# Tracked target robot for shooting ranges

**Who needs it**
- Range integrators. Each one bolts a target lifter to the carrier and sets it up for one customer's site.
- Trainees need a target that drives, turns and stops like a small armoured vehicle, and looks like one from the firing line.

**What it is**
- A radio-controlled, electric, tracked carrier with an armoured-vehicle look.

**Targets**
- Payload: 100 kg on level ground, on the integrator's standard base: four M8 points, 200 mm across by 230 mm along.
- Speed: at least 5 km/h.
- Slope: climb, and hold on, 30° without payload. The hull must not ground at the foot of the ramp.
- Drive power: 2,400 W in all, on a 48 V system, to suit the ranges' chargers.
- Running time: 2 hours of driving with payload.
- Ground: grass, gravel and wet sand. Mean ground pressure below 30 kPa with payload; ground clearance under the hull at least 80 mm, standing unladen.
- Turning: on the spot with payload, within the drives' continuous rating.
- Size: at most 1,900 mm long, 1,150 mm wide and 800 mm high without payload, for trailers and range gates.
- Mass: at most 250 kg without payload.
- Control: 150 m line of sight, with the robot facing any way.

**Safety and service**
- A stop button on the robot halts it without relying on software. Loss of radio also halts it.
- A dead robot can be released by hand, towed and lashed down.
- Track tension, brakes and battery are reached with hand tools, without lifting off the body.
- Lives outdoors in rain, mud and dust.

**Business**
- 40 a year.
- Middle price: integrators compare quotes, but a breakdown stops a whole range.
- The maker is a small vehicle workshop. It cuts, forms, welds and machines metal, and buys castings, mouldings, composites, coatings, electronics and catalogue drive parts from regional suppliers.

**Design reasoning**

## What the range asks of the drives

I work with 200 kg unladen and 300 kg laden, and test the spot turn at the brief's limit of 350 kg.

- **Climb:** 200 × 9.81 × sin 30° = 981 N. At a sprocket pitch radius of 105 mm (11 teeth × 60 mm / 2π) that is 52 N·m a side. Rolling resistance, taken as 10% of the force square to the ground, adds 9, so 61 N·m.
- **Bumps:** I take 2 g. The payload then puts 100 × 2 × 9.81 / 4 = 490 N on each M8 point.
- **Ground pressure:** 150 mm tracks with 442 mm between the first and last grounded wheels give 2,943 / (2 × 0.15 × 0.442) = 22 kPa laden.

## Layout choices

A narrow steel tub carries every load. A thin faceted shell gives the vehicle shape and overhangs the tracks.

| Choice | Taken | Alternative, and why it loses |
|---|---|---|
| Ground run | 442 mm, end wheels raised | All wheels down, 742 mm: a spot turn at 350 kg and 0.8 friction takes 62 N·m a side, and 80 with rolling. The short run takes 37, and 55 with rolling. |
| Reduction | Hypoid, 20:1, 89% | Worm at about 80%: 3.8 × 20 × 0.8 = 61 N·m, no margin on the climb |
| Sprocket support | Own shaft and bearings | Shaft carried by the gearbox: overhang at least 134 mm instead of 55 |
| Payload path | Tube frame on ribs | Points in the cover: 64 N·m on a 230 mm strip of 1.5 mm sheet is 740 MPa |
| Springs | Coil-over dampers outside | Torsion bars: left and right pivots share a line, so two full-width bars can't both lie on it, and they don't damp |
| Shell | Folded sheet | Moulded plastic: large moulds for 40 bodies a year |

## Final drive

| Per side | Needed | Given |
|---|---|---|
| Climb, 200 kg | 61 N·m | 3.8 × 20 × 0.89 = 67 N·m rated, 135 peak |
| Hold on 30° | 52 N·m | 4 N·m brake × 20 = 80 N·m |
| Speed | 5 km/h | 3,000 / 20 = 150 rpm, 5.9 km/h |

The motors lie lengthwise on right-angle gearboxes rated at 180 N·m. Peak track pull is 135 / 0.105 = 1.29 kN. The sprocket stands 54.5 mm outside the outer 6205 bearing, so the 25 mm C45 shaft sees 70 N·m of bending besides 135 N·m of torque: about 90 MPa combined, and 96 on the section that the keyway leaves. Fatigue at the keyway's notch has still to be worked out. That bearing carries 1.29 × 118 / 63.5 = 2.4 kN. The housing's recess for the gearbox is bored with the inner bearing seat, so no welded face sets their alignment.

## Tracks that stay on

The guide lugs run between outer and inner wheels: six outer and five inner road wheels a side, and a pair of idlers. The upper run hangs free.

Reversing at peak pull loads the idlers with 2 × 1.29 = 2.6 kN. The worst section of their axle is the 25 mm seat at the inner wheel's shoulder: 188 N·m, 122 MPa in S355. The axle's plate slides 30 mm back to get the track on. An M16 screw pushes it forward and four M10 screws clamp it.

## Suspension

Each side has a trailing front arm, a short middle arm with a two-wheel rocker, and a leading rear arm, all of 40 × 40 × 2 tube. The grounded wheels rise 26, 19 and 28 mm, front to rear. The springs are about 49, 20 and 89 N/mm; the rear is stiffest because its grounded wheel stands twice as far from the pivot as its shock.

In a laden turn I estimate 160 N·m of side moment at the front pivot, still to be tested. On a 20 mm journal that is 204 MPa; on 25 mm it is 104 MPa. So the front arm alone gets 25 mm bushes.

## A belly that clears the ramp

The floor stands at 100 mm. Carried flat to the stern, it would touch at atan(100 / 447) = 13° of pitch. It therefore rises at 30° from 275 mm ahead of the stern. When the hull rocks back onto the rear track run, at about 34°, some 17 mm remains.

## Payload frame

Two 25 × 25 × 1.5 tubes rest on four ribs that lead down to the tub's walls. At 2 g each tube sees 490 × 131 mm = 64 N·m, about 145 MPa in the walls left beside the bush holes. The cover carries none of the load: the payload clamps it on the frame's four bushes, and rubber seals it round them.

## Pieces and processes at 40 a year

No piece has a dedicated mould or die.

| Pieces | Material | Process, and what it asks |
|---|---|---|
| Tub sides; floor | S235, 2.5 mm; DC01, 1.5 mm | Laser, bend, weld; flat facets |
| Lashing eyes | S235, 6 mm | Laser, weld |
| Cross members, struts, payload frame | S235 tube | Sawn square, vented or drilled |
| Shell, covers, ribs | DC01, 1.5 mm | Laser, bend; open corners on the covers |
| Fenders | DC01, 1.2 mm | Laser, bend |
| Arms | S235 tube | Sawn, milled; bosses bored after welding |
| Pivot pins, studs, through axles | S355 | Turned; welded in |
| Drive shafts, sprocket hubs | C45 | Turned; keyways milled or broached |
| Sprockets, tension slides | S355, 10 mm | Laser; holes drilled in a jig |
| Road wheels, idlers | PA6 | Turned from cast rod, pockets milled |
| Bearing housings | 6061-T6 | Turned from both ends |
| Equipment shelf | 5052-H32, 3 mm | Laser, bend; left bare to carry heat |

At 880 road wheels a year, a mould is the first thing to reconsider if volume grows.

**Bought:** tracks, dampers, motors, gearboxes, brakes, bearings, the 51.2 V 40 Ah battery and all electrical units except the interlock board.

## Power, stopping and cables

The stop button sits in the feed to the contactor and both brake coils, so pressing it cuts the drives and drops the brakes with no software. On radio loss the board slows the robot, then sets the brakes. The steel hull shades an aerial from half the field, so there is one at the stern and one at the nose. Cables are clamped along the shelf and the left fender; none crosses a moving joint.

## Build and service order

1. Weld and coat the tub.
2. Fit bearing housings, gear motors, tensioners, track covers and sprockets.
3. Hang the arms, fit wheels and idlers, lever on the tracks.
4. Strap in the battery, slide in the shelf, lay the cables.
5. Fit nose plate, shell, stern and roof, then payload frame and covers.

The glacis hatch reaches the tension clamps, the rear hatch the brake releases, the main hatch the battery.

## Check against the brief

- **Payload and base:** base met, four M8 at 200 × 230 mm; 100 kg still to be proved. The frame's tubes bear it at 2 g, with 145 MPa against S235's 235; fatigue of the welds at the bushes isn't shown yet and must be calculated.
- **Speed:** met, 5.9 km/h.
- **Climb and hold:** to be tested. Drive and brake torque suffice at 200 kg. My piece-by-piece sum is nearer 227 kg; the climb then needs 69 N·m, just over the continuous rating, and up to 76 with the battery's screen. Before release, either the motors' time at that load is worked out or the ratio is raised: 22.5:1 would give 76 N·m and 5.3 km/h. The short ground run also leaves little margin against tipping back on the slope, and grip on wet ground is unproven. Ramp clearance: about 17 mm as drawn; the wheels' new places must keep it.
- **Power:** met, 2 × 1,200 W at 48 V.
- **Running time:** to be tested. About 700 W laden from 1.7 kWh usable gives 2.4 h. At 350 kg, with the screen, 700 × 350 / 300 = 817 W leaves 2.1 h.
- **Ground pressure:** met, 22 kPa, and 26 at 350 kg. **Clearance:** met, 100 mm under the hull, standing unladen.
- **Turning:** to be checked again with the wheels farther apart. As drawn it takes 55 N·m at 350 kg; at 585 mm it takes all of the rated 67, on an assumed friction of 0.8.
- **Size:** met, 1,690 × 1,036 × 724 mm over bumper, axle ends and screw heads.
- **Mass:** to be weighed with the battery's screen, which may bring it to the full 250 kg. Without the screen, either estimate is below that.
- **Radio range, weather:** to be tested. The nose has open vents, so the tub drains rather than seals. The battery, motor driver, motors, brakes, stern switches and charging socket have no stated sealing, which must be settled with their suppliers.
- **Stop functions:** met in the circuit; to be tested on stands.
- **Towing:** met. The brake releases latch open, and a tow up 30° at 250 kg takes 1.4 kN, 29 MPa under 10 mm hooks in the stern's two ears. **Lashing:** met, with a hole at each corner, as the two in the stern's ears alone would leave the nose free to lift and swing. The nose has a 6 mm eye welded to each tub side. At 1 g on the trailer, two straps at 45° pull 250 × 9.81 / (2 × cos 45°) = 1.7 kN each. Under a 10 mm hook that is about 70 MPa in the stern's 2.5 mm ears, against 235 for S235, and less in the eyes.
- **Service:** met for track tension and brakes, missed for the battery under payload. The payload must come off before the battery can, and 100 kg needs a hoist. Would the buyer accept that, as it charges through the stern?
- **Look:** met in form; to be judged from the firing line.
- **Volume:** met, with no dedicated moulds or dies. **Price:** not costed; parts, hours and quotes have to be added up first. **Reliability:** not shown; it needs the fatigue sums and a laden endurance run.

Two hazards that must go:
- The short ground run makes the hull pitch. A laden emergency stop rocks it onto its front track run, by an estimated 13°. The grounded wheels must stand farther apart: a spot turn at 350 kg allows 442 × (67 − 18) / 37 = 585 mm. Their places and the brake torque have to be worked out for this stop and against tipping back on the 30° slope.
- The shell is 1.5 mm mild steel and doesn't stop bullets. The battery, which a stray round could set alight, needs an armour-steel screen, worked out for the ranges' ammunition; 250 − 227 = 23 kg is left for it, and the climb then takes up to 76 N·m.

Two weak points that stay open:
- Nylon wheels loosen on their bearings as they take up water. Shoulders retain them, and play is checked in service, but the wheels need a plastic that takes up little water, such as POM, or metal sleeves round the bearings.
- The M8 screws that hold the bearing housings to the tub have only 5 mm of thread, so they are limited to 20 N·m. That clamps with about 12.5 kN; the thread's strength in S235 must be checked against it, or the doubler made thicker.

To the buyer: the model that follows has neither the wheels' new places nor the battery's screen, so a steady emergency stop and protection from stray rounds are both missed. These two, the other open points and your answer on the battery hold up its release.

design.py (build123d, millimetres) builds the pieces and their assembly, and ends with product, the parts list, where each made piece names the folder of its shop programs. Its other words: bodies: what moves as one, the first standing still; joins: how the copies of a body hold; joints: a tree, each at 0 in the pose drawn; stops: copies that meet at the end of a range; loops: pins that close a linkage; couples: gears, screws, belts and cables; rolls: how it runs on the floor; springs: their two ends; cables: drawn only; order: each copy with the way it comes from, and how far; show: about six seconds of the product at work; along: threaded on before the wire is fixed; bends: pressed aside as the other moves; carries: the load of its use; yearly: how many are made in a year; spec: the ratings, loads, sizes and flows of such a product; drives: what moves each axis; tools: tool points with their payload. Part 1 of 4:

FILE: design.py
"""Armoured tracked target robot. The nose points to -y; side = -1 is its right, +1 its left."""

import math
from collections import defaultdict
from functools import cache

from build123d import *


def sin(degrees):
    return math.sin(math.radians(degrees))


def cos(degrees):
    return math.cos(math.radians(degrees))


def tan(degrees):
    return math.tan(math.radians(degrees))


SIDES = (-1, 1)
CLEAR = {5: 5.5, 6: 7, 8: 9}  # clearance holes by thread; M6 is coarse, for the welded hull
PITCH = {4: 0.7, 5: 0.8, 6: 1, 8: 1.25, 10: 1.5, 12: 1.75, 16: 2}
CLINCH = {5: (6.4, 8.7, 2), 6: (8.7, 11, 4)}  # self-clinching nuts: hole, body, height
STANDOFF = (7.1, 18)  # self-clinching standoffs M5: hole, length
BEARINGS = {"6002": (15, 32, 9), "6005": (25, 47, 12), "6205": (25, 52, 15)}  # bore, outside, width
PRESS = 0.06  # interference of steel pins in reamed holes
PRESS_NYLON, PRESS_ALUMINIUM = 0.1, 0.015  # interference of bearings in their seats
SLIP = 0.015  # g6 under the inner rings that stand still
RUN = 0.04  # play of a journal in its bush
CENTRE_D = 5  # centre holes for the tailstock
LAND, RELIEF = 1.5, 3.15  # behind a turned thread: seat of the washer, and groove
FLOAT = 0.2  # end play of arms, rockers and shock eyes

# Shell: the sizes are those of its inner faces
SKIN = 1.5
ROOF_Z, EAVE_X, SLOPE = 698, 360, 50
SKIRT_X, SKIRT_Z, SKIRT_Y = 498, 489, -642
BROW_Y, GLACIS, NOSE_Y, NOSE_X = -464, 33, -818, 290
CHEEK_Z = 447  # lower edge of the cheek at the nose
STERN_Y = 795
SHELL_END_Y = STERN_Y - 2
LEDGE_X, LEDGE_W = 300, 45  # flanges under the roof plate
NOSE_FLANGE = 30
SHOULDER_Z = ROOF_Z - (SKIRT_X - EAVE_X) * tan(SLOPE)
NOSE_Z = ROOF_Z - (BROW_Y - NOSE_Y) * tan(GLACIS)
CHEEK_RUN = (SKIRT_Y - NOSE_Y) / (SKIRT_X - NOSE_X)
CORNER_DROP = ((SKIRT_X - EAVE_X) * CHEEK_RUN + BROW_Y - SKIRT_Y) / (CHEEK_RUN / tan(SLOPE) + 1 / tan(GLACIS))
CORNER = (EAVE_X + CORNER_DROP / tan(SLOPE), BROW_Y - CORNER_DROP / tan(GLACIS), ROOF_Z - CORNER_DROP)  # slope, glacis and cheek meet
SKIRT_SCREWS = ((-452, 505), (-121, 517), (171, 505), (415, 517), (648, 517))  # y, z
SKIRT_SLOTS, SKIRT_SLOT, SKIRT_SLOT_Z = (-518, 16, 550), (70, 6), 510
RIB_YS, RIB_SCREW_X, RIB_FLANGE = (-382, -104, 355, 740), 344, 28
RIB_TOE_X = 400
LIP_TOP, LIP_DROP, LIP_PITCH, LIP_NOTCH, LIP_SCREW_PITCH = 17, 34, 67, (16, 8), 120
STERN_TAB_SCREWS, STERN_TAB_Y = (28, 178), 781  # down the slope
STERN_SCREWS, STERN_SCREW_Z, STERN_FOOT_Z, TRANSOM_Z = (-240, -80, 80, 240), 420, 400, 440  # the rear plate laps over the floor's upturned end
COMB_TIP, COMB_ROOT, COMB_TEETH = (499, 450), (372, 412), 11  # toothed mud flap: x, z

# Roof plate, covers and glacis panel
DECK_X, DECK_FRONT_Y, DECK_TAB_X, DECK_TAB_L = 318, -456, 336, 150
DECK_TAB_YS, DECK_SCREW_X = (-232, 98, 544), 324
BROW_SCREWS, BROW_SCREW_Y = (-270, -135, 0, 135, 270), -440
COVER_X, COVER_EDGE, COVER_DROP = 298, 20, 16
MAIN_COVER, MAIN_COVER_SCREWS = (-392, 323), (-372, -295, -110, 75, 303)
REAR_COVER, REAR_COVER_SCREWS = (387, 742), (407, 545, 722)
COVER_RISE = STANDOFF[1] - SKIN  # from the sheet's face to the cover's underside
PANEL = ((336, -112), (384, -240), (266, -354))  # half outline: across, up the glacis from the brow
PANEL_SCREWS = ((218, -126), (364, -234), (218, -339))

# Hatches under the covers: half the centre line of each coaming, which carries a sponge strip
HATCH_EDGE, COAMING, COAMING_WALL, COAMING_R, COAMING_SEAM = 42, 12, 1, 36, 1
MAIN_HATCH, REAR_HATCH = (((COVER_X - HATCH_EDGE, front + HATCH_EDGE), (COVER_X - HATCH_EDGE, rear - HATCH_EDGE)) for front, rear in (MAIN_COVER, REAR_COVER))
PANEL_HATCH = ((294, -146), (331, -238), (248, -320))
SEAL_W, SEAL_T = 9.5, 6.35

# Payload: four M8 points under the main cover's holes
PAYLOAD_X, PAYLOAD_YS, PAYLOAD_KG = 100, (-180, 50), 100
BEARER, BEARER_WALL, BEARER_X, BEARER_SCREW_X, BEARER_PAD_GAP = 25, 1.5, 245, 231, 2.5  # the gap squeezes the pad by a sixth
PAYLOAD_BUSH_D, PAYLOAD_BUSH_L, KEY_HOLE = 16, 32, 12
BEARER_RIB_X, BEARER_RIB_TOE_X = (216, 262), 375  # its seat, and the outer end of its foot

# Side brackets
BRACKET_YS = tuple(-386 + 358 * k for k in range(4))
BRACKET_W, BRACKET_LEG, BRACKET_TOP, BRACKET_LIP = 126, 74, 55, 10
BRACKET_FOOT, BRACKET_SCREW_X, BRACKET_SCREW_OFF = 21, 53, 11
BRACKET_LOW = BRACKET_TOP + 2 * BRACKET_LEG * cos(SLOPE)
LAMP_HOLE, LAMP_SCREW_HOLE, LAMP_SCREW_X = 25, 4, 49  # under the foremost brackets; a grommet blanks the large one

# Tub: the sizes are those of its outer faces
TUB_X, TUB_WALL, FLOOR_T, TUB_Z = 305, 2.5, 1.5, 490
TUB_IN = TUB_X - TUB_WALL
CHIN, RAKE, RAKE_L = (-648, 257), 57, 218
FLOOR_Z, BELLY_Y, HEEL_Y, HEEL_RISE = 100, -300, 520, 30  # the belly clears the ground when the hull pitches onto the tracks' front or rear run
HEEL_Z = FLOOR_Z + (STERN_Y - HEEL_Y) * tan(HEEL_RISE)
BOW_Y, BOW_Z = CHIN[0] - RAKE_L * cos(RAKE), CHIN[1] + RAKE_L * sin(RAKE)
NOSE_SCREWS, NOSE_SCREW_X, NOSE_SEAT_X = (18, 46, 100, 185), 285, 268  # up the rake from the chin
VENTS, VENT_X, VENT_SIZE = (70, 106, 142), 143, (170, 7)
RIM_X, FENDER_T = 272, 1.2  # inner edge and thickness of the fenders
FENDER_Z = TUB_Z + FENDER_T
MEMBER, MEMBER_WALL, STRUT_WALL, VENT_D = 30, 2, 1.5, 4  # cross members, and the struts, which take no pin; vented for welding
PIN_D, PLUG_D, PLUG_L = 26, 24, 4  # shanks of pins and studs, and their pilots through the wall
FOOT_D, FOOT_BEVEL, FOOT_L, FOOT_TAPER = 32, 3, 7, 13  # their feet lie over the cross member's walls, and are bevelled for the weld
FRONT_PIN_D, FRONT_PIN_BORE, FRONT_PIN_BORE_L = 29, 20, 80  # the front pivot takes most of the side load in a turn; it is drilled to lighten it
BUMPER, BUMPER_EAR, TOW_HOLE = (852, 370), (868, 310, 394), (828, 332, 20)  # y, z; the ears' end, foot and top; y, z, diameter
LASH_HOLE, LASH_EYE, LASH_T = (-764, 395), (-22, 85, 22), 6  # at the nose: y, z; the eye's front, rear and half height about its hole; thickness
DOUBLER_T, DOUBLER_EDGE = 5, 5  # thickness, and distance from the wall's edge
IDLER_STRUTS, DRIVE_STRUT = (-45, 150), (-93, -45)  # let into the doublers, from idler and sprocket
DOUBLER_X = TUB_IN - DOUBLER_T

# Track
TRACK_X, TRACK_W, TRACK_PITCH, TRACK_LINKS, TRACK_T = 430, 150, 60, 53, 10
LUG_H, LUG_ROOT, LUG_TIP, LUG_STAGGER, LUG_GAP = 20, 38, 9, 5, 16
GUIDE_H, GUIDE_IN, GUIDE_OUT = 20, 11, 29
TRACK_HOLE = 36  # length of the sprocket holes
SAG, CREST = (100, 350, -2000), (-500, 401, 1200)  # lowest and highest point of the upper run: y, z, radius
SLACK, SLACK_R = 22, 700  # bulge of the front run; the arms clear the guide lugs without it too
SINK = 0.5  # the wheels press into the rubber

# Wheels: radius, width, hub length, hub radius, rim's inner radius, ribs, rib width, pocket floors
ROAD_R, ROAD_W, ROAD_HUB_L, ROAD_HUB_R, ROAD_RIM_R, ROAD_RIBS, ROAD_RIB, ROAD_WEB = 58, 32, 28, 24, 47, 6, 4, (12, 19)
IDLER_R, IDLER_W, IDLER_HUB_L, IDLER_HUB_R, IDLER_RIM_R, IDLER_RIBS, IDLER_RIB, IDLER_WEB = 90, 42, 30, 36, 64, 5, 6, (16, 26)
ROAD_CROWN, ROAD_BAND, WHEEL_EDGE, POCKET_R = 2, 10, 3, 3.5
ROAD_Z = LUG_H + TRACK_T + ROAD_R - SINK
ROAD_X = TRACK_X + 34  # inner face of the road wheels
SPACER_D, IDLER_SPACER_D = 20, 31  # between the inner rings
IDLER, IDLER_XS = (-565, 310), (TRACK_X - 31 - IDLER_W, TRACK_X + 31)

# Suspension: pivot (y, z); the way that the arm points, 1 being aft; its axles (in the middle, the rocker's pin) and the
# shock's foot, each along the arm and above its middle; the arm's end, and its mitre; lean of the shock
STATIONS = {
    "front": ((-354, 168), 1, ((116, -7), (272, 7)), (270, 36), (298, 30), 28),
    "middle": ((-10, 116.5), 1, ((122, 0),), (170, 36), (188, 50), 17),
    "rear": ((566, 179), -1, ((236, 7), (80, -7)), (118, 6), (262, 30), 0),
}
ARM, ARM_WALL = 40, 2
BOSS_D, BOSS_HOLE, BOSS_L = 32, 32.1, 42
BUSH_BORE, BUSH_OD, BUSH_L, BUSH_FLANGE, BUSH_T = 20, 26, 15, 32, 3
FRONT_BUSH_BORE, FRONT_BUSH_OD, FRONT_BUSH_L, FRONT_BUSH_FLANGE, FRONT_BUSH_T = 25, 30, 20, 35, 2.5
FRONT_BOSS_D, FRONT_BOSS_HOLE, FRONT_BOSS_L = 35, 35.1, BOSS_L + 2 * (BUSH_T - FRONT_BUSH_T)
BUSH_EDGE = 0.6  # chamfer of the bushes, and the fillet at a journal's shoulder that it clears
NIPPLE_THREAD = 4.5  # a short one, which ends clear of the front journal
ARM_FACE = BOSS_L / 2 + BUSH_T + FLOAT  # from the arm's middle to what bears on its bushes
PIVOT_WASHER = (16.2, 32, 5)  # bore, outside, thickness
NIPPLE_HOLE, SIGHT_HOLE, SIGHT_AT = 16, 8, 72  # in the top of the middle arm
SHOCK_WINDOW, SHOCK_WINDOW_AT = (52, ARM - 2 * ARM_WALL, 6), 108  # in the top of the rear arm
ROCKER_HALF, ROCKER_T, ROCKER_R, ROCKER_END_R, ROCKER_SWING = 78, 8, 27, 17, 15
PEG_D, PEG_R, PEG_PLAY = 12, 36, 0.5  # swing stop
AXLE_D, ROCKER_PIN_D = 18, 22  # pressed in the rocker
THROUGH_D, THROUGH_HOLE = 20, 20.1  # axles that are welded through the front and rear arms
INNER_X = TRACK_X - ARM_FACE - PIVOT_WASHER[2] - (ROAD_HUB_L - 2 * BEARINGS["6002"][2])  # face of the inner road wheels, behind the covers
EYE_D, EYE_RING_W, EYE_BUSH_D, EYE_W, EYE_BORE = 26, 16, 21.5, 22, 16  # the shocks' eyes and their rubber bushes
EAR_T, EAR_R, EAR_HALF, EAR_HOLE = 3, 11, 15, 8.4
SHOCK_L, SHOCK_DROOP, SHOCK_BUMP, SHOCK_SEAT, SHOCK_PERCH = 120, 5, 25, 18, 28
BUFFER_L, STROKE_SPACER = 12, {"rear": 11}  # the bump rubber is squeezed to half; the rear shock has twice the leverage and less stroke
SPRING_OD, SPRING_L = 45, SHOCK_L - SHOCK_SEAT - SHOCK_PERCH
SPRINGS = {"front": (6, 4.5, 81), "middle": (5, 5, 86), "rear": (7, 5, 82)}  # wire, active coils, free length: 49, 20 and 89 N/mm

# Track covers
GUARD_X, POST_D, POST_PILOT = 398, 12, 6  # inner face of the covers
GUARD_SEAM = ((210, 264), (160, 94))
FRONT_GUARD = ((-50, 94, 60), (-110, 113), (-318, 151), (-407, 185, 10), (-407, 274, 10), (-353, 289), (-338, 318, 15), (-293, 310), (-130, 272, 400), (29, 264, 400))
REAR_GUARD = ((436, 262, 300), (585, 276, 10), (597, 205, 20), (530, 145, 40), (426, 98, 60))
FRONT_SLOTS, REAR_SLOTS = ((-62, 177), (-261, 195), (-320, 201)), ((339, 195), (384, 193), (432, 191), (482, 191))
FRONT_POSTS, REAR_POSTS = ((-380, 239), (10, 170)), ((220, 133), (287, 227), (545, 236))
GUARD_POSTS = FRONT_POSTS + REAR_POSTS
AXLE_NOTCH, AXLE_NOTCH_RISE = 38, 14  # width, and room over the axle's centre at full bump
LOUVRES, LOUVRE_W, LOUVRE_H, LOUVRE_SKEW = ((-161, 203), (109, 189)), 122, 124, 8
LOUVRE_SCREWS = ((-41, 48), (53, 48), (41, -48), (-53, -48))  # the upper two go into posts

# Tensioner
SLIDE_T, SLIDE_FRONT, SLIDE_REAR, SLIDE_H = 10, -26, 103, 100
SLIDE_BACK, SLIDE_TAUT, SLIDE_OUT = 30, 5, 15  # travel to get the track on, until a new track is taut, and to the end of the slots
SLIDE_BOLTS = tuple((y, z) for y in (-8, 58) for z in (-34, 34))
IDLER_AXLE_D, IDLER_SPIGOT_D, IDLER_CAP = 36, 30, (16.5, 32, 6)  # the cap: bore, outside, thickness
JACK_X, JACK_LUG_Y, JACK_LUG_T, BLOCK_Y, BLOCK_T = 331, -416, 6, 78, 20
JACK_W, JACK_REACH = 40, 18  # of lug and block, about the screw

# Drive
SPROCKET, TEETH, SPROCKET_T, TOOTH_H, TOOTH_ROOT, TOOTH_TIP = (663, 305), 11, 10, 13, 28, 14
SPROCKET_R = TEETH * TRACK_PITCH / math.tau - TRACK_T / 2
HUB_NOSE_D, HUB_D, HUB_FLANGE_D, HUB_FLANGE_T, HUB_PCD, HUB_SCREWS = 35, 46, 86, 10, 66, 6
HOUSING_D, HOUSING_FLANGE_D, HOUSING_FLANGE_T, HOUSING_SPIGOT_D, HOUSING_PCD = 68, 150, 10, 110, 132
HOUSING_X, INNER_BEARING_X, OUTER_BEARING_X, HOUSING_END_X = DOUBLER_X - 1, DOUBLER_X + 7, 368, 392  # the gearbox sits on the housing, clear of the welded doubler
HUB_X, HUB_END_X = OUTER_BEARING_X + BEARINGS["6205"][2], 445
GEARBOX_W, GEARBOX_HUB_L, GEARBOX_PCD, GEARBOX_TAP, GEARBOX_OFFSET, GEARBOX_NECK, RATIO = 106, 112, 95, 14, 63, 95, 20  # size 063 hollow-shaft gearbox
GEARBOX_X, GEARBOX_PILOT, GEARBOX_PILOT_L = HOUSING_X - GEARBOX_W / 2, 80, 2.5
SHAFT_D, SHAFT_COLLAR_D, SHAFT_X, SHAFT_CAP = 25, 30, HOUSING_X - GEARBOX_W, (10.5, 34, 8)
CIRCLIP_T, GROOVE_D, GROOVE_W, SHIM = 1.2, 23.9, 1.3, (25, 35, 1)  # DIN 471, and DIN 988 under it
KEY_W, KEY_H, KEY_L, KEY_DEPTH, KEY_HUB_DEPTH, KEY_XS = 8, 7, 56, 4, 3.3, (GEARBOX_X, (HUB_X + HUB_END_X - 1) / 2)  # DIN 6885 A; 75 MPa at peak torque
KEY_SEAT_W = KEY_W - 0.03  # P9 in the shaft
MOTOR_FRAME, MOTOR_PCD, MOTOR_PILOT, MOTOR_SHAFT, MOTOR_L, MOTOR_FLANGE_T = 110, 130, 95, 19, 165, 12  # 110 frame
BRAKE_D, BRAKE_L, BRAKE_PCD, BRAKE_BORE, BRAKE_DISC, BRAKE_PLATE, BRAKE_GAP, BRAKE_TAP = 87, 36.3, 72, 14, 6, 5, 0.2, 12
RELEASE_AT, RELEASE_L, RELEASE_SWING = 17, 92, 8  # the brake's hand lever: its pivot from the motor, length and throw

# Electrics
BATTERY, BATTERY_Y, PAD_T, STRAP_W, STRAP_T, STRAP_POST_X = (400, 230, 190), -190, 3, 40, 3, 228
TRAY_Z = FLOOR_Z + FLOOR_T + MEMBER + SKIN  # the tray lies on a strut, which leaves the belly room to dent
BATTERY_Z = TRAY_Z + PAD_T
TRAY_H, STRAP_PAD, STRAP_GAP = 35, (30, STRAP_W, 10), 7  # the strap squeezes its sponge pads by 30%
SHELF_X, SHELF_Y, SHELF_L, SHELF_T, SHELF_SCREWS = 299, 160, 400, 3, (286, 160)
SHELF_Z = FENDER_Z + SHELF_T
UNITS = {  # place on the shelf, and the fixing holes about that place
    "Motor driver": ((0, 80), [(x, y) for x in (-88, 88) for y in (-45, 45)]),
    "Contactor": ((-95, -75), [(-34, 0), (34, 0)]),
    "Fuse holder": ((-205, -75), [(0, -50), (0, 50)]),
    "Tap fuse holder": ((25, -100), [(0, -18), (0, 18)]),
    "Converter": ((215, 70), [(-44, 0), (44, 0)]),
    "Board box": ((140, -105), [(-74, 0), (74, 0)]),
}
UNIT_FOOT_T = 4
BOARD, BOARD_HOLES, BOARD_RISE = (96, 64, 1.6), [(x, y) for x in (-43, 43) for y in (-27, 27)], 10
BOARD_PLUGS = {"contactor": (-28, 24), "right brake": (-14, 24), "left brake": (0, 24), "stop": (14, 24), "supply": (28, 24), "driver": (-22, -25), "receiver": (22, -25)}
BOX, BOX_WALL, BOX_LID, GLAND_Z, GLAND_L = (130, 116, 60), 3, 12, 43, (8, 22)  # the board's sealed box; its glands' reach inside and outside the wall's face
GLANDS = {  # by plug: place in the box's wall, and the way that it faces
    **{name: ((24 * k, BOX[1] / 2), (0, 1, 0)) for k, name in enumerate(("contactor", "right brake", "left brake", "stop", "supply"), -2)},
    "driver": ((-BOX[0] / 2, -30), (-1, 0, 0)), "receiver": ((BOX[0] / 2, -30), (1, 0, 0)),
}
RECEIVER, RECEIVER_AT = (28, 45, 16), (250, -55)
NOSE_AERIAL, FENDER_CLIP_X, FENDER_CLIP_YS = (200, 188), 279, (-250, -480, -690)  # across and up the rake, in the shade of the nose; its lead runs on the left fender
CONTROLS = {"stop": (40, 610, 22.5), "isolator": (-160, 610, 22.5), "charge": (-260, 610, 20.5), "aerial": (200, 560, 6.8)}  # x, z, panel hole
CLIP_Y, CLIP_WALL, CLIP_LEG, CLIP_REACH = SHELF_L / 2 - 20, 2.3, 1.8, {5: 11.5, 7: 12, 9: 13, 13: 14}  # P-clips; reach: from cable to screw
CLIPS = {  # x, the shelf's front or rear edge, cable
    "charge in": (-250, -1, 7), "plus": (-205, -1, 9), "minus": (-15, -1, 9), "nose aerial": (245, -1, 5),
    "charge out": (-250, 1, 7), "feed": (-190, 1, 9), "return": (-135, 1, 9), "right phases": (-55, 1, 13), "right sensors": (-18, 1, 5), "left sensors": (18, 1, 5),
    "left phases": (55, 1, 13), "right brake": (108, 1, 5), "left brake": (133, 1, 5), "stop": (158, 1, 5), "aerial": (245, 1, 5),
}
CLIP_HOLES = [(x + CLIP_REACH[d], edge * CLIP_Y) for x, edge, d in CLIPS.values()]

UP = (Align.CENTER, Align.CENTER, Align.MIN)
DOWN = (Align.CENTER, Align.CENTER, Align.MAX)
ACROSS = Plane.YZ  # sketches of the side view: x is the robot's y, y its z


# ---------------------------------------------------------------- sketch and sheet-metal features
def outline(points):
    """A polygon; a third figure rounds that corner."""
    with BuildSketch() as sketch:
        with BuildLine():
            Polyline(*[p[:2] for p in points], close=True)
        make_face()
        for x, y, radius in (p for p in points if len(p) == 3):
            fillet(sketch.vertices().sort_by_distance((x, y, 0))[0], radius)
    return sketch.sketch


def both_sides(half):
    """A symmetric outline from its right half."""
    return [*half, *[(-p[0], *p[1:]) for p in reversed(half)]]


def square_tube(width, wall):
    with BuildSketch() as section:
        RectangleRounded(width, width, 2 * wall)
        RectangleRounded(width - 2 * wall, width - 2 * wall, wall, mode=Mode.SUBTRACT)
    return section.sketch


def tube(bore, outside, length):
    with BuildPart() as sleeve:
        Cylinder(outside / 2, length, align=UP)
        Hole(bore / 2)
    return sleeve.part


def on(plane, points):
    """Points of a sketch, with their corner radii, placed in space."""
    return [(*plane.from_local_coords(p[:2]), *p[2:]) for p in points]


def flange(a, b, reach, trim=(0, 0)):
    """A flange on the edge from a to b; trim draws in the two ends of its free edge."""
    a, b, reach = Vector(a), Vector(b), Vector(reach)
    along = (b - a).normalized()
    return [tuple(p) for p in (a, b, b + reach - along * trim[1], a + reach + along * trim[0])]


def folded(thickness, out, base, *flanges):
    """Sheet metal with an inner bend radius of one thickness. The walls are given with sharp corners on one face of the
    sheet, whose metal lies toward out from the base; each flange starts with the edge on which it is bent."""
    walls = [[Vector(p[:3]) for p in wall] for wall in (base, *flanges)]
    winding = [sum((p.cross(q) for p, q in zip(w, w[1:] + w[:1])), Vector()).normalized() for w in walls]
    normals = [winding[0] * math.copysign(1, winding[0].dot(Vector(out)))]
    setbacks, bends = [{} for _ in walls], []

    def edge(k, i):
        return walls[k][i], walls[k][(i + 1) % len(walls[k])]

    def inward(k, i):
        p, q = edge(k, i)
        return winding[k].cross(q - p).normalized()

    for child in range(1, len(walls)):
        parent, i = next((k, i) for k in range(child) for i in range(len(walls[k]))
                         if all(Edge.make_line(*edge(k, i)).distance_to(p) < 1e-4 for p in edge(child, 0)))
        onward, turned = -inward(parent, i), inward(child, 0)
        hinge, angle = onward.cross(turned).normalized(), onward.get_angle(turned)
        normals.append(normals[parent].rotate(Axis((0, 0, 0), hinge), angle))
        radius = thickness if turned.dot(normals[parent]) < 0 else 2 * thickness
        setbacks[parent][i] = setbacks[child][0] = radius * tan(angle / 2)
        bends.append((parent, i, child, hinge, angle, hinge.cross(onward) * radius))
    for k, cuts in enumerate(setbacks):
        for i, setback in cuts.items():
            way, wall, count = inward(k, i), walls[k], len(walls[k])
            for corner, neighbour in ((i, i - 1), ((i + 1) % count, (i + 2) % count)):
                run = wall[neighbour] - wall[corner]
                wall[corner] = wall[corner] + run * (setback / run.dot(way))
    with BuildPart() as sheet:
        for wall, given, normal in zip(walls, (base, *flanges), normals):
            plane = Plane(wall[0], x_dir=wall[1] - wall[0], z_dir=normal)
            corners = [(*tuple(plane.to_local_coords(p))[:2], *g[3:]) for p, g in zip(wall, given)]
            extrude(plane * outline(corners), thickness, dir=normal)
        for parent, i, child, hinge, angle, to_centre in bends:
            start = edge(parent, i)[0]
            _, low, high, _ = sorted((p - start).dot(hinge) for p in (*edge(parent, i), *edge(child, 0)))
            a, b, rise = start + hinge * low, start + hinge * high, normals[parent] * thickness
            revolve(Face(Wire.make_polygon([a, b, b + rise, a + rise])), Axis(a + to_centre, hinge), angle)
    return sheet.part


def tray(corners, drop):
    """A cover whose underside lies on z = 0, with a flange folded down from every edge and open corners."""
    top = [Vector(*p, 0) for p in corners]
    gaps = [(p, q, (q - p).normalized() * 1.8) for p, q in zip(top, top[1:] + top[:1])]
    return folded(SKIN, (0, 0, 1), [tuple(p) for p in top], *[flange(p + gap, q - gap, (0, 0, -drop)) for p, q, gap in gaps])


def turned(profile):
    """A body of revolution about z from (diameter, z) corners; a third figure rounds that corner."""
    with BuildPart() as body:
        revolve(Plane.XZ * outline([(p[0] / 2, *p[1:]) for p in profile]), Axis.Z)
    return body.part


# ---------------------------------------------------------------- faces and screw seats of the hull (z points outward)
def seat(point, normal):
    return Location(Plane(point, z_dir=normal))


def outboard(side, x, place):
    """On the axis through place (y, z), x from the middle, with z pointing away from the tub."""
    return Location(Plane((side * x, *place), x_dir=(0, 1, 0), z_dir=(side, 0, 0)))


def upright(x, place, pitch=0, way=1):
    """For pieces that lie the same way on both sides: x toward the stern (way = -1: the nose) and pitched down, y up."""
    return Location(Plane((x, *place), x_dir=(0, way * cos(pitch), -sin(pitch)), z_dir=(way, 0, 0)))


def on_slope(side, y, down=0):
    face = Plane((side * EAVE_X, y, ROOF_Z), x_dir=(0, side, 0), z_dir=(side * sin(SLOPE), 0, cos(SLOPE)))
    return Location(face) * Pos(0, -down, SKIN)


GLACIS_FACE = Plane((0, BROW_Y, ROOF_Z), x_dir=(1, 0, 0), z_dir=(0, -sin(GLACIS), cos(GLACIS))).offset(SKIN)
LIP_FACE = Plane((0, NOSE_Y, NOSE_Z), x_dir=(1, 0, 0), z_dir=(0, -cos(GLACIS), -sin(GLACIS))).offset(SKIN)
RAKE_FACE = Plane((0, *CHIN), x_dir=(1, 0, 0), z_dir=(0, -sin(RAKE), -cos(RAKE)))
DECK_Z = ROOF_Z + 2 * SKIN
COVER_Z = DECK_Z + COVER_RISE
BEARER_Z = COVER_Z - BEARER_PAD_GAP - BEARER  # underside of the payload frame

BRACKET_SEATS = [Pos(x, -down) for x in (-BRACKET_SCREW_X, BRACKET_SCREW_X) for down in (BRACKET_TOP - BRACKET_SCREW_OFF, BRACKET_LOW + BRACKET_SCREW_OFF)]
LIP_SEATS = [Location(LIP_FACE) * Pos(k * LIP_SCREW_PITCH, -NOSE_FLANGE / 2) for k in range(-2, 3)]
PANEL_SEATS = [Pos(*p) for p in both_sides(PANEL_SCREWS)] + [Pos(0, PANEL_SCREWS[k][1]) for k in (0, 2)]
BROW_SEATS = [Pos(x, BROW_SCREW_Y, ROOF_Z + SKIN) for x in BROW_SCREWS]
TAIL_SEATS = [Pos(x, STERN_Y - LEDGE_W / 2, ROOF_Z + SKIN) for x in BROW_SCREWS[::2]]
STERN_SEATS = [seat((x, STERN_Y, STERN_SCREW_Z), (0, 1, 0)) for x in STERN_SCREWS]
PAYLOAD_SEATS = [Pos(side * PAYLOAD_X, y) for side in SIDES for y in PAYLOAD_YS]
FENDER_CLIP_SEATS = [Pos(FENDER_CLIP_X + CLIP_REACH[5], y, FENDER_Z) for y in FENDER_CLIP_YS]
NOSE_AERIAL_SEAT = Location(RAKE_FACE) * Pos(*NOSE_AERIAL, SKIN)


def cover_seats(ys):
    return [Pos(side * (COVER_X - COVER_EDGE), y) for side in SIDES for y in ys] + [Pos(0, ys[0]), Pos(0, ys[-1])]


def bracket_seats(side):
    return [on_slope(side, y) * at for y in BRACKET_YS for at in BRACKET_SEATS]


def lamp_seat(side):
    return on_slope(side, BRACKET_YS[0], (BRACKET_TOP + BRACKET_LOW) / 2)


def skirt_seats(side):
    return [outboard(side, SKIRT_X, place) for place in SKIRT_SCREWS]


def tab_seats(side):
    return [on_slope(side, STERN_TAB_Y, down) for down in STERN_TAB_SCREWS]


def deck_seats(side):
    return [Pos(side * DECK_SCREW_X, y, ROOF_Z + SKIN) for y in DECK_TAB_YS]


def rib_seats(side):
    return [Pos(side * RIB_SCREW_X, y, ROOF_Z) for y in RIB_YS]


def nose_seats(side):
    return [Location(RAKE_FACE) * Pos(side * NOSE_SCREW_X, up) for up in NOSE_SCREWS]


def shelf_seats(side):
    return [Pos(side * SHELF_SCREWS[0], SHELF_Y + way * SHELF_SCREWS[1], FENDER_Z) for way in (-1, 1)]


LOUVRE_PLACES = [[(y + dy, z + dz) for dy, dz in LOUVRE_SCREWS] for y, z in LOUVRES]
LOUVRE_POSTS = [p for screws in LOUVRE_PLACES for p in screws[:2]]
LOUVRE_NUTS = [p for screws in LOUVRE_PLACES for p in screws[2:]]


# ---------------------------------------------------------------- layout of the running gear, in side view (y, z)
def ahead(place, length, pitch):
    """The place length toward the stern from another, along a line pitched down."""
    return place[0] + length * cos(pitch), place[1] - length * sin(pitch)


class Station:
    """One suspension unit. The front and rear arms carry their wheels themselves, the middle one on a rocker."""

    def __init__(self, name):
        self.name = name
        self.pivot, self.way, self.axles, self.eye, (self.end, self.mitre), self.lean = STATIONS[name]
        self.boss_hole = FRONT_BOSS_HOLE if name == "front" else BOSS_HOLE
        along, up = max(self.axles)  # the farthest axle stands on the ground run
        self.pitch = math.degrees(math.asin((self.pivot[1] - ROAD_Z) / math.hypot(along, up)) + math.atan2(up, along))
        self.centres = [self.at(axle) for axle in self.axles]
        self.foot = self.at(self.eye)
        self.head = ahead(self.foot, SHOCK_L, self.lean - 90)
        self.bump = SHOCK_BUMP - STROKE_SPACER.get(name, 0)
        self.lift = [round(self.angle(SHOCK_L) - self.angle(SHOCK_L + change), 2) for change in (SHOCK_DROOP, -self.bump)]
        leans = [self.lean_at(self.lift[0] + (self.lift[1] - self.lift[0]) * k / 20) for k in range(21)]
        self.sway = [round(self.lean - lean, 2) for lean in (max(leans), min(leans))]

    def at(self, point, lift=0):
        """Where a point of the arm lies when the arm has risen by that angle."""
        run, z = ahead(ahead((0, self.pivot[1]), point[0], self.pitch - lift), point[1], self.pitch - lift - 90)
        return self.pivot[0] + self.way * run, z

    def lean_at(self, lift):
        y, z = self.at(self.eye, lift)
        return math.degrees(math.atan2(self.head[0] - y, self.head[1] - z))

    def angle(self, shock):
        """The angle at the pivot between the shock's two eyes, when they are so far apart."""
        a, b = math.dist(self.pivot, self.foot), math.dist(self.pivot, self.head)
        return math.degrees(math.acos((a * a + b * b - shock * shock) / (2 * a * b)))


FRONT, MIDDLE, REAR = SUSPENSION = [Station(name) for name in STATIONS]
ROCKER_WHEELS = [ahead(MIDDLE.centres[0], way * ROCKER_HALF, 0) for way in (-1, 1)]
PEG = (MIDDLE.axles[0][0] - PEG_R * cos(MIDDLE.pitch), -PEG_R * sin(MIDDLE.pitch))  # on the arm, level with the rocker's pin and ahead of it
KNEE = (BELLY_Y + 20, FLOOR_Z + FLOOR_T + MEMBER / 2)  # the strut that backs the belly's front edge
MEMBERS = [unit.pivot for unit in SUSPENSION] + [unit.head for unit in SUSPENSION]
STRUTS = [(IDLER[0] + y, IDLER[1]) for y in IDLER_STRUTS] + [(SPROCKET[0] + DRIVE_STRUT[0], SPROCKET[1] + DRIVE_STRUT[1])]


def heading(a, b):
    """Direction of the track from one wheel (y, z, radius) to the next; a negative radius lies outside the loop."""
    return math.degrees(math.atan2(b[1] - a[1], b[0] - a[0]) - math.asin((b[2] - a[2]) / math.dist(a[:2], b[:2])))


def rim(wheel, way, out=0):
    """Where the track leaves a wheel when it heads that way, out from its inner face."""
    return wheel[0] + (wheel[2] + out) * sin(way), wheel[1] - (wheel[2] + out) * cos(way)


def slack(a, b, depth, radius):
    """The curve in which the track hangs between two wheels, depth outside their tangent."""
    way = heading(a, b)
    y, z = ((p + q) / 2 for p, q in zip(rim(a, way), rim(b, way)))
    return y + (depth - radius) * sin(way), z - (depth - radius) * cos(way), radius


def track_loop():
    """Each curve of the track with the headings at which it is entered and left."""
    idler, sprocket = (*IDLER, IDLER_R), (*SPROCKET, SPROCKET_R)
    road = [(*p, ROAD_R - SINK) for p in (*FRONT.centres, *REAR.centres)]
    curves = [sprocket, *[(y, z - radius, radius) for y, z, radius in (SAG, CREST)], idler, slack(idler, road[0], SLACK, SLACK_R), *road]
    ways = [heading(a, b) for a, b in zip(curves, curves[1:] + curves[:1])]
    return [(c, ways[k - 1], ways[k - 1] + ((ways[k] - ways[k - 1]) % 360 if c[2] > 0 else -((ways[k - 1] - ways[k]) % 360))) for k, c in enumerate(curves)]


def track_line(out):
    """The closed line that lies out from the track's inner face."""
    loop, edges = track_loop(), []
    for (curve, enter, leave), (following, _, _) in zip(loop, loop[1:] + loop[:1]):
        edges.append(Edge.make_three_point_arc(*[rim(curve, way, out) for way in (enter, (enter + leave) / 2, leave)]))
        edges.append(Edge.make_line(rim(curve, leave, out), rim(following, leave, out)))
    return Wire(edges)


TOOTH_ANGLE = track_loop()[0][1] - 90  # a tooth enters its hole where the track meets the sprocket


# ---------------------------------------------------------------- shell
def hatch(half, out=-COAMING / 2 - 1):
    """The area inside a coaming's centre line, widened by out."""
    with BuildSketch() as area:
        add(outline(both_sides([(*p, COAMING_R) for p in half])))
        offset(amount=out)
    return area.sketch


@cache
def make_left_side_panel():
    eave = [(EAVE_X, BROW_Y, ROOF_Z), (EAVE_X, SHELL_END_Y, ROOF_Z)]
    shoulder = [(SKIRT_X, SHELL_END_Y, SHOULDER_Z), (SKIRT_X, SKIRT_Y, SHOULDER_Z)]
    with BuildPart() as panel:
        add(folded(SKIN, (1, 0, 1), [*eave, *shoulder, CORNER], flange(*eave, (LEDGE_X - EAVE_X, 0, 0)), flange(*shoulder, (0, 0, SKIRT_Z - SHOULDER_Z))))
        with Locations(*bracket_seats(1), *tab_seats(1), *deck_seats(1)):
            Hole(CLINCH[6][0] / 2, 2 * SKIN)
        with Locations(*skirt_seats(1), *rib_seats(1)):
            Hole(CLEAR[6] / 2, 2 * SKIN)
        with Locations(lamp_seat(1)):
            Hole(LAMP_HOLE / 2, 2 * SKIN)
            with GridLocations(2 * LAMP_SCREW_X, 0, 2, 1):
                Hole(LAMP_SCREW_HOLE / 2, 2 * SKIN)
        with BuildSketch(ACROSS.offset(SKIRT_X)):
            with Locations(*[(y, SKIRT_SLOT_Z) for y in SKIRT_SLOTS]):
                SlotOverall(*SKIRT_SLOT)
        extrude(amount=SKIN, mode=Mode.SUBTRACT)
    return panel.part


@cache
def make_right_side_panel():
    return mirror(make_left_side_panel(), Plane.YZ)


@cache
def make_glacis():
    nose = (NOSE_X, NOSE_Y, NOSE_Z)
    cheek = [CORNER, nose, (NOSE_X, NOSE_Y, CHEEK_Z), (SKIRT_X, SKIRT_Y, SKIRT_Z), (SKIRT_X, SKIRT_Y, SHOULDER_Z)]
    with BuildPart() as glacis:
        add(folded(SKIN, (0, 0, 1), both_sides([(EAVE_X, BROW_Y, ROOF_Z), CORNER, nose]),
                   flange(*both_sides([(LEDGE_X - 2, BROW_Y, ROOF_Z)]), (0, LEDGE_W, 0)),
                   flange(*both_sides([(NOSE_X - 5, NOSE_Y, NOSE_Z)]), LIP_FACE.y_dir * -NOSE_FLANGE),
                   cheek, [(-x, y, z) for x, y, z in cheek]))
        with Locations(*BROW_SEATS, *LIP_SEATS):
            Hole(CLINCH[6][0] / 2, 2 * SKIN)
        with Locations(*[Location(GLACIS_FACE) * at for at in PANEL_SEATS]):
            Hole(STANDOFF[0] / 2, 2 * SKIN)
        extrude(GLACIS_FACE * hatch(PANEL_HATCH), SKIN, both=True, mode=Mode.SUBTRACT)  # hatch to the tensioners
    return glacis.part


@cache
def make_glacis_panel():
    with BuildPart() as panel:
        add(tray(both_sides(PANEL), COVER_DROP))
        with Locations(*PANEL_SEATS):
            Hole(CLEAR[5] / 2, 2 * SKIN)
    return panel.part


@cache
def make_nose_lip():
    edge = on(LIP_FACE, both_sides([(NOSE_X, SKIN)]))
    with BuildPart() as lip:
        add(folded(SKIN, LIP_FACE.z_dir, flange(*edge, LIP_FACE.y_dir * -LIP_DROP), flange(*edge, LIP_FACE.z_dir * -LIP_TOP)))
        with Locations(*LIP_SEATS):
            Hole(CLEAR[6] / 2, 2 * SKIN)
        with BuildSketch(Plane(LIP_FACE.from_local_coords((0, SKIN, -LIP_TOP)), x_dir=(1, 0, 0), z_dir=GLACIS_FACE.z_dir)):
            with GridLocations(LIP_PITCH, 0, 9, 1):
                RectangleRounded(LIP_NOTCH[0], 2 * LIP_NOTCH[1], 2)
        extrude(amount=SKIN, mode=Mode.SUBTRACT)
    return lip.part


@cache
def make_roof_plate():
    with BuildPart() as roof:
        with BuildSketch(Plane.XY.offset(ROOF_Z + SKIN)):
            with Locations((0, (DECK_FRONT_Y + STERN_Y) / 2)):
                RectangleRounded(2 * DECK_X, STERN_Y - DECK_FRONT_Y, 5)
            with Locations(*[(0, y) for y in DECK_TAB_YS]):
                RectangleRounded(2 * DECK_TAB_X, DECK_TAB_L, 8)
            add([hatch(MAIN_HATCH), hatch(REAR_HATCH)], mode=Mode.SUBTRACT)
            with Locations(*cover_seats(MAIN_COVER_SCREWS), *cover_seats(REAR_COVER_SCREWS)):
                Circle(STANDOFF[0] / 2, mode=Mode.SUBTRACT)
        extrude(amount=SKIN)
        with Locations(*BROW_SEATS, *TAIL_SEATS, *deck_seats(-1), *deck_seats(1)):
            Hole(CLEAR[6] / 2, 2 * SKIN)
    return roof.part


def coaming_line(half):
    """Corners of the centre line, from one side of the butt seam round to the other."""
    return both_sides([(COAMING_SEAM / 2, half[0][1]), *half])


def coaming(half):
    line = coaming_line(half)
    with BuildPart() as frame:
        with BuildLine(Plane.XY.offset(COAMING / 2)):
            FilletPolyline(*line, radius=COAMING_R)
        with BuildSketch(Plane.YZ.offset(line[0][0])), Locations((line[0][1], COAMING / 2)):
            add(square_tube(COAMING, COAMING_WALL))
        sweep()
    return frame.part


@cache
def make_main_coaming():
    return coaming(MAIN_HATCH)


@cache
def make_rear_coaming():
    return coaming(REAR_HATCH)


@cache
def make_panel_coaming():
    return coaming(PANEL_HATCH)


def roof_cover(ends, screws):
    with BuildPart() as cover:
        add(tray(both_sides([(COVER_X - SKIN, ends[0] + SKIN), (COVER_X - SKIN, ends[1] - SKIN)]), COVER_DROP))
        with Locations(*cover_seats(screws)):
            Hole(CLEAR[5] / 2, 2 * SKIN)
    return cover.part


@cache
def make_main_cover():
    with BuildPart() as cover:
        add(roof_cover(MAIN_COVER, MAIN_COVER_SCREWS))
        with Locations(*PAYLOAD_SEATS):
            Hole(CLEAR[8] / 2, 2 * SKIN)
    return cover.part


@cache
def make_rear_cover():
    return roof_cover(REAR_COVER, REAR_COVER_SCREWS)


@cache
def make_rear_plate():
    eave_x, skirt_x = EAVE_X + SKIN / sin(SLOPE), SKIRT_X + SKIN
    shoulder_z, length = ROOF_Z - (skirt_x - eave_x) * tan(SLOPE), (skirt_x - eave_x) / cos(SLOPE)
    comb = []
    for k in range(COMB_TEETH):
        for part, rise in ((0.15, 0), (0.55, 0), (0.7, 9), (1, 9)):
            x, z = (p + (q - p) * (k + part) / COMB_TEETH for p, q in zip(COMB_TIP, COMB_ROOT))
            comb.append((x, STERN_Y, z + rise))
    half = [(eave_x, STERN_Y, ROOF_Z), (skirt_x, STERN_Y, shoulder_z), (skirt_x, STERN_Y, COMB_TIP[1]), *comb, (TUB_X, STERN_Y, STERN_FOOT_Z)]
    lobes = [p for down in STERN_TAB_SCREWS for p in ((down - 24, 12), (down - 12, 26, 8), (down + 12, 26, 8), (down + 24, 12))]
    flanges = [flange(*both_sides([(LEDGE_X - 2, STERN_Y, ROOF_Z)]), (0, -LEDGE_W, 0))]
    for side in SIDES:
        tab = [(length - 4, 0), (4, 0), *lobes[1:], (length - 4, 12)]
        flanges.append(on(Plane(on_slope(side, STERN_Y)), [(-side * p[1], -p[0], *p[2:]) for p in tab]))
        flanges.append(flange((side * skirt_x, STERN_Y, shoulder_z - 4), (side * skirt_x, STERN_Y, SKIRT_Z), (0, -18, 0), (3, 3)))
    with BuildPart() as plate:
        add(folded(SKIN, (0, 1, 0), both_sides(half), *flanges))
        with Locations(*STERN_SEATS, *tab_seats(-1), *tab_seats(1)):
            Hole(CLEAR[6] / 2, 2 * SKIN)
        with Locations(*TAIL_SEATS):
            Hole(CLINCH[6][0] / 2, 2 * SKIN)
        for x, z, hole in CONTROLS.values():
            with Locations(seat((x, STERN_Y, z), (0, 1, 0))):
                Hole(hole / 2, 2 * SKIN)
    return plate.part


@cache
def make_side_bracket():
    """Its origin lies on the slope at the eave, with y up the slope."""
    half, corner = BRACKET_W / 2, (0, -(BRACKET_TOP + BRACKET_LOW) / 2, BRACKET_LEG * sin(SLOPE))
    legs = [Plane(corner, x_dir=(way, 0, 0), z_dir=(0, way * sin(SLOPE), cos(SLOPE))) for way in (1, -1)]
    foot = [(half, 0), (half, BRACKET_FOOT, 9), (half - 20, BRACKET_FOOT, 6), (half - 24, 14), (16, 14), (14, 18)]
    feet = [[(x, start + way * y, 0, *r) for x, y, *r in [(-half, 0), *both_sides(foot)[:-1]]] for start, way in ((-BRACKET_TOP, 1), (-BRACKET_LOW, -1))]
    lips = [flange(*on(leg, [(x, 2), (x, BRACKET_LEG - 4)]), leg.z_dir * -BRACKET_LIP, (BRACKET_LIP + 1, BRACKET_LIP - 2)) for leg in legs for x in (-half, half)]
    with BuildPart() as bracket:
        add(folded(SKIN, legs[0].z_dir, *[on(leg, [(-half, 0), (half, 0), (half, BRACKET_LEG), (-half, BRACKET_LEG)]) for leg in legs], *feet, *lips))
        with Locations(*BRACKET_SEATS):
            Hole(CLEAR[6] / 2, 2 * SKIN)
        for leg in legs:
            with BuildSketch(leg):
                with Locations((0, BRACKET_LEG / 2)):
                    with GridLocations(44, 30, 3, 2):
                        SlotOverall(23, 6, rotation=90)
                    with GridLocations(44, 19, 2, 3):
                        SlotOverall(10, 3, rotation=90)
            extrude(amount=SKIN, mode=Mode.SUBTRACT)
    return bracket.part


@cache
def make_nose_plate():
    top = on(RAKE_FACE, both_sides([(TUB_X - 1, RAKE_L)]))  # it passes between the lashing eyes
    with BuildPart() as plate:
        add(folded(SKIN, RAKE_FACE.z_dir, flange(*top, RAKE_FACE.y_dir * -RAKE_L), flange(*top, (0, -NOSE_FLANGE, 0), (8, 8))))
        with Locations(*nose_seats(-1), *nose_seats(1)):
            Hole(CLEAR[6] / 2, 2 * SKIN)
        with Locations(NOSE_AERIAL_SEAT):
            Hole(CONTROLS["aerial"][2] / 2, 2 * SKIN)
        with BuildSketch(RAKE_FACE):
            with Locations(*[(side * VENT_X, up) for side in SIDES for up in VENTS]):
                SlotOverall(*VENT_SIZE)
        extrude(amount=SKIN, mode=Mode.SUBTRACT)
    return plate.part


# ---------------------------------------------------------------- tub
TUB_BOTTOM = [CHIN, (BELLY_Y, FLOOR_Z), (HEEL_Y, FLOOR_Z), (STERN_Y, HEEL_Z), (STERN_Y, TRANSOM_Z)]


def slide_slots(extra=0):
    """Slots for the tensioner's M10 clamp screws, about the idler."""
    with BuildSketch() as slots:
        with Locations(((SLIDE_BACK - SLIDE_OUT) / 2, 0)), Locations(*SLIDE_BOLTS):
            SlotCenterToCenter(SLIDE_BACK + SLIDE_OUT - 1, 11 + extra)
    return slots.sketch


def drive_holes(screw_hole, extra=0):
    """Seat and screw holes of the bearing housing, about the sprocket."""
    with BuildSketch() as holes:
        Circle((HOUSING_SPIGOT_D + 0.3 + extra) / 2)
        with PolarLocations(HOUSING_PCD / 2, 4, 45):
            Circle(screw_hole / 2)
    return holes.sketch

@cache
def make_left_tub_side():
    """Its ear at the stern carries the bumper, which guards the switches, and has a hole for towing and lashing."""
    end, foot, top = BUMPER_EAR
    ear = [(STERN_Y, foot - 30), (STERN_Y + 20, foot), (end, foot, 20), (end, top, 6), (STERN_Y, top)]
    wall = [(TUB_X, *p) for p in (*TUB_BOTTOM[:-1], *ear, (STERN_Y, TUB_Z), (BOW_Y + 4, TUB_Z), (BOW_Y + 4, BOW_Z + 14), (BOW_Y, BOW_Z))]
    with BuildPart() as side:
        add(folded(TUB_WALL, (-1, 0, 0), wall, flange(*on(RAKE_FACE, [(TUB_X, 6), (TUB_X, RAKE_L - 12)]), (NOSE_SEAT_X - TUB_X, 0, 0))))
        with Locations(*nose_seats(1)):
            Hole(CLINCH[6][0] / 2, 2 * TUB_WALL)
        with BuildSketch(ACROSS.offset(TUB_IN)):
            with Locations(*MEMBERS):
                Circle(PLUG_D / 2 + 0.15)
            with Locations(*LOUVRE_POSTS, *GUARD_POSTS):
                Circle(POST_PILOT / 2 + 0.15)
            with Locations(TOW_HOLE[:2]):
                Circle(TOW_HOLE[2] / 2)
            with Locations(IDLER):
                add(slide_slots())
            with Locations(SPROCKET):
                add(drive_holes(CLEAR[8]))
        extrude(amount=TUB_WALL, mode=Mode.SUBTRACT)
    return side.part


@cache
def make_right_tub_side():
    return mirror(make_left_tub_side(), Plane.YZ)


@cache
def make_floor():
    def strip(a, b):
        return flange(*both_sides([(TUB_IN, *a)]), (0, b[0] - a[0], b[1] - a[1]))

    chin, belly, heel, stern, top = TUB_BOTTOM
    up_the_bow = (Vector(0, *chin) - Vector(0, *belly)).normalized()
    with BuildPart() as floor:
        add(folded(FLOOR_T, (0, 0, 1), strip(belly, heel), strip(belly, chin), strip(heel, stern), strip(stern, top)))
        with Locations(*STERN_SEATS):
            Hole(CLINCH[6][0] / 2, 2 * FLOOR_T)
        with Locations(seat(Vector(0, *belly) + up_the_bow * 10, up_the_bow.cross(Vector(1, 0, 0))), (0, KNEE[0] + MEMBER, FLOOR_Z), (0, HEEL_Y - 35, FLOOR_Z)):
            Hole(4, 2 * FLOOR_T)  # drains, one for each bay between the tubes that lie on the floor
        with Locations(*[(side * STRAP_POST_X, BATTERY_Y, FLOOR_Z) for side in SIDES]):
            Hole(POST_PILOT / 2 + 0.15, 2 * FLOOR_T)
    return floor.part


def vented_tube(width, wall, length):
    with BuildPart() as member:
        extrude(square_tube(width, wall), length / 2, both=True)
        with Locations(seat((width / 2, 0, 0), (1, 0, 0))):
            Hole(VENT_D / 2, wall)
    return member.part


@cache
def make_cross_member():
    return vented_tube(MEMBER, MEMBER_WALL, 2 * TUB_IN)


@cache
def make_strut():
    return vented_tube(MEMBER, STRUT_WALL, 2 * TUB_IN)


@cache
def make_left_fender():
    front_y, edge_y = BOW_Y + 4, SKIRT_Y + 4
    plan = [(RIM_X, SHELL_END_Y), (SKIRT_X, SHELL_END_Y), (SKIRT_X, edge_y), (SKIRT_X - (edge_y - front_y) / CHEEK_RUN, front_y), (RIM_X, front_y, 10)]
    tabs = [on(ACROSS.offset(SKIRT_X), [(y - 18, TUB_Z), (y + 18, TUB_Z), (y + 18, z + 12, 6), (y - 18, z + 12, 6)]) for y, z in SKIRT_SCREWS]
    with BuildPart() as fender:
        add(folded(FENDER_T, (0, 0, 1), on(Plane.XY.offset(TUB_Z), plan), *tabs))
        with Locations(*skirt_seats(1), *shelf_seats(1)):
            Hole(CLINCH[6][0] / 2, 2 * SKIN)
        with Locations(*FENDER_CLIP_SEATS):
            Hole(CLINCH[5][0] / 2, 2 * SKIN)
    return fender.part


@cache
def make_right_fender():
    return mirror(make_left_fender(), Plane.YZ)


@cache
def make_shell_rib():
    """Carries the roof straight down onto the tub's wall. Its screw lies on x = RIB_SCREW_X, y = 0."""
    web = Plane.XZ.offset(RIB_FLANGE - 12)
    low, high = [(TUB_IN, FENDER_Z), (RIB_TOE_X, FENDER_Z)], [(EAVE_X - 4, ROOF_Z), (TUB_IN, ROOF_Z)]
    with BuildPart() as rib:
        add(folded(SKIN, (0, 1, 0), on(web, [*low, (RIB_TOE_X, FENDER_Z + 20), (EAVE_X - 4, ROOF_Z - 20), *high]),
                   flange(*on(web, low), (0, RIB_FLANGE, 0)), flange(*on(web, high), (0, RIB_FLANGE, 0))))
        with Locations((RIB_SCREW_X, 0, ROOF_Z)):
            Hole(CLINCH[6][0] / 2, 2 * SKIN)
        with Locations(Location(web) * Pos(350, 545)):
            Hole(22, 2 * SKIN)
    return rib.part


@cache
def make_bearer_rib():
    """Leans in from the tub's wall and carries one corner of the payload frame. Its screw lies on x = BEARER_SCREW_X, y = 0."""
    web, (inner, outer) = Plane.XZ.offset(RIB_FLANGE / 2), BEARER_RIB_X
    low, high = [(TUB_IN, FENDER_Z), (BEARER_RIB_TOE_X, FENDER_Z)], [(outer, BEARER_Z), (inner, BEARER_Z)]
    back = [(BEARER_RIB_TOE_X, FENDER_Z + 20), (outer, BEARER_Z - 10)]
    throat = [(inner, BEARER_Z - 16), (TUB_IN, FENDER_Z + 16)]
    with BuildPart() as rib:
        add(folded(SKIN, (0, 1, 0), on(web, [*low, *back, *high, *throat]), *[flange(*on(web, edge), (0, way * RIB_FLANGE, 0)) for edge, way in ((low, 1), (high, 1), (throat, -1))]))
        with Locations((BEARER_SCREW_X, 0, BEARER_Z)):
            Hole(CLINCH[6][0] / 2, 2 * SKIN)
    return rib.part


# The doublers' holes are 1 larger than the wall's, for their place after welding; their notches take the struts
NOTCH = MEMBER + 0.5


@cache
def make_drive_doubler():
    """It reaches from the strut to the stern, and is cut back under the motor's flange and along the rising floor."""
    front, rear, half = DRIVE_STRUT[0] - MEMBER / 2, STERN_Y - SPROCKET[0] - DOUBLER_EDGE, 80
    heel = HEEL_Z - SPROCKET[1] + DOUBLER_EDGE * tan((90 - HEEL_RISE) / 2)
    rise = [(rear - (heel + half) / tan(HEEL_RISE), -half, 8), (rear, heel, 8)]
    with BuildPart() as doubler:
        with BuildSketch():
            add(outline([(front, -half, 8), *rise, (rear, half, 8), (-75, half, 20), (-75, 0, 10), (front, -15, 8)]))
            add(drive_holes(8, 1), mode=Mode.SUBTRACT)  # M8
            with Locations(DRIVE_STRUT):
                Rectangle(MEMBER, NOTCH, mode=Mode.SUBTRACT)
        extrude(amount=DOUBLER_T)
    return doubler.part


@cache
def make_idler_doubler():
    front, rear = IDLER_STRUTS
    with BuildPart() as doubler:
        with BuildSketch():
            with Locations(((front + rear) / 2, 0)):
                RectangleRounded(rear - front + MEMBER, SLIDE_H, 14)
            add(slide_slots(1), mode=Mode.SUBTRACT)
            with Locations((front, 0), (rear, 0)):
                Rectangle(MEMBER, NOTCH, mode=Mode.SUBTRACT)
        extrude(amount=DOUBLER_T)
    return doubler.part


@cache
def make_lashing_eye():
    """It lies on the tub's wall, above the tensioner's way in, with its hole ahead of the nose plate."""
    front, rear, half = LASH_EYE
    with BuildPart() as eye:
        with BuildSketch():
            add(outline([(front, -half, 20), (rear, -half, 6), (rear, half, 6), (front, half, 20)]))
            Circle(TOW_HOLE[2] / 2, mode=Mode.SUBTRACT)
        extrude(amount=LASH_T)
    return eye.part


def threaded_end(shoulder_d, z, thread, length, edge=0.5):
    """Profile from a shoulder at z to the tip of a thread, with its relief and chamfers."""
    pitch, root = PITCH[thread], thread - 1.5 * PITCH[thread]
    return [(shoulder_d, z - edge), (shoulder_d - 2 * edge, z), (thread, z), (thread, z + LAND), (root, z + LAND), (root, z + LAND + RELIEF), (thread, z + LAND + RELIEF),
            (thread, z + length - pitch), (thread - 2 * pitch, z + length), (0, z + length)]


# z = 0 is the wall's outer face. The weld fills the foot's bevel all round, under a fillet as thick as the wall
FOOT = [(0, -PLUG_L), (PLUG_D - 2, -PLUG_L), (PLUG_D, 1 - PLUG_L), (PLUG_D, 0), (FOOT_D - 2 * FOOT_BEVEL, 0), (FOOT_D, FOOT_BEVEL), (FOOT_D, FOOT_L)]
SHANK_Z = FOOT_L + FOOT_TAPER
JOURNAL_D, FRONT_JOURNAL_D = BUSH_BORE - RUN, FRONT_BUSH_BORE - RUN
PIVOT_Z = TRACK_X - TUB_X - ARM_FACE, TRACK_X - TUB_X + ARM_FACE
STUD_Z = TRACK_X - TUB_X - EYE_W / 2 - FLOAT, TRACK_X - TUB_X + EYE_W / 2 + FLOAT
END_THREAD = 18  # depth of the tapped holes in the ends of pins and posts
PIVOT_SHANK, FRONT_PIVOT_SHANK = ([*FOOT, (d, SHANK_Z), (d, PIVOT_Z[0]), (journal, PIVOT_Z[0], BUSH_EDGE)] for d, journal in ((PIN_D, JOURNAL_D), (FRONT_PIN_D, FRONT_JOURNAL_D)))
FRONT_PIVOT_PIN = [*FRONT_PIVOT_SHANK, *threaded_end(FRONT_JOURNAL_D, PIVOT_Z[1], 16, 28)]  # the nut takes 60 N m
PIVOT_PIN = [*PIVOT_SHANK, (JOURNAL_D, PIVOT_Z[1] - 0.5), (JOURNAL_D - 1, PIVOT_Z[1]), (0, PIVOT_Z[1])]
SHOCK_STUD = [*FOOT, (PIN_D, SHANK_Z), (PIN_D, STUD_Z[0] - 8), (EYE_BUSH_D - 0.5, STUD_Z[0]), (EYE_BORE - RUN, STUD_Z[0]), *threaded_end(EYE_BORE - RUN, STUD_Z[1], 10, 16)]
POST_L = GUARD_X - TUB_X
POST = [(0, -SKIN), (POST_PILOT - 1, -SKIN), (POST_PILOT, 0.5 - SKIN), (POST_PILOT, 0), (POST_D, 0), (POST_D, POST_L - 0.5), (POST_D - 1, POST_L), (0, POST_L)]


def tapped_end(z, thread, way=1):
    """A blind tapped hole in the end face at z, which looks along way, with the drilled hole under it."""
    core, depth = thread - PITCH[thread], END_THREAD + 3 * PITCH[thread]
    return turned([(d, z - way * deep) for d, deep in ((0, 0), (thread, 0), (thread, END_THREAD), (core, END_THREAD), (core, depth), (0, depth + core / 2 / tan(59)))])


@cache
def make_front_pivot_pin():
    bottom = FRONT_PIN_BORE_L - PLUG_L
    with BuildPart() as pin:
        add(turned(FRONT_PIVOT_PIN))
        add(turned([(0, -PLUG_L), (FRONT_PIN_BORE, -PLUG_L), (FRONT_PIN_BORE, bottom), (0, bottom + FRONT_PIN_BORE / 2 / tan(70))]), mode=Mode.SUBTRACT)
    return pin.part


@cache
def make_pivot_pin():
    with BuildPart() as pin:
        add(turned(PIVOT_PIN))
        add(tapped_end(PIVOT_Z[1], 10), mode=Mode.SUBTRACT)
    return pin.part


@cache
def make_pivot_washer():
    return tube(*PIVOT_WASHER)


@cache
def make_shock_stud():
    return turned(SHOCK_STUD)


@cache
def make_post():
    with BuildPart() as post:
        add(turned(POST))
        add(tapped_end(POST_L, 6), mode=Mode.SUBTRACT)
    return post.part
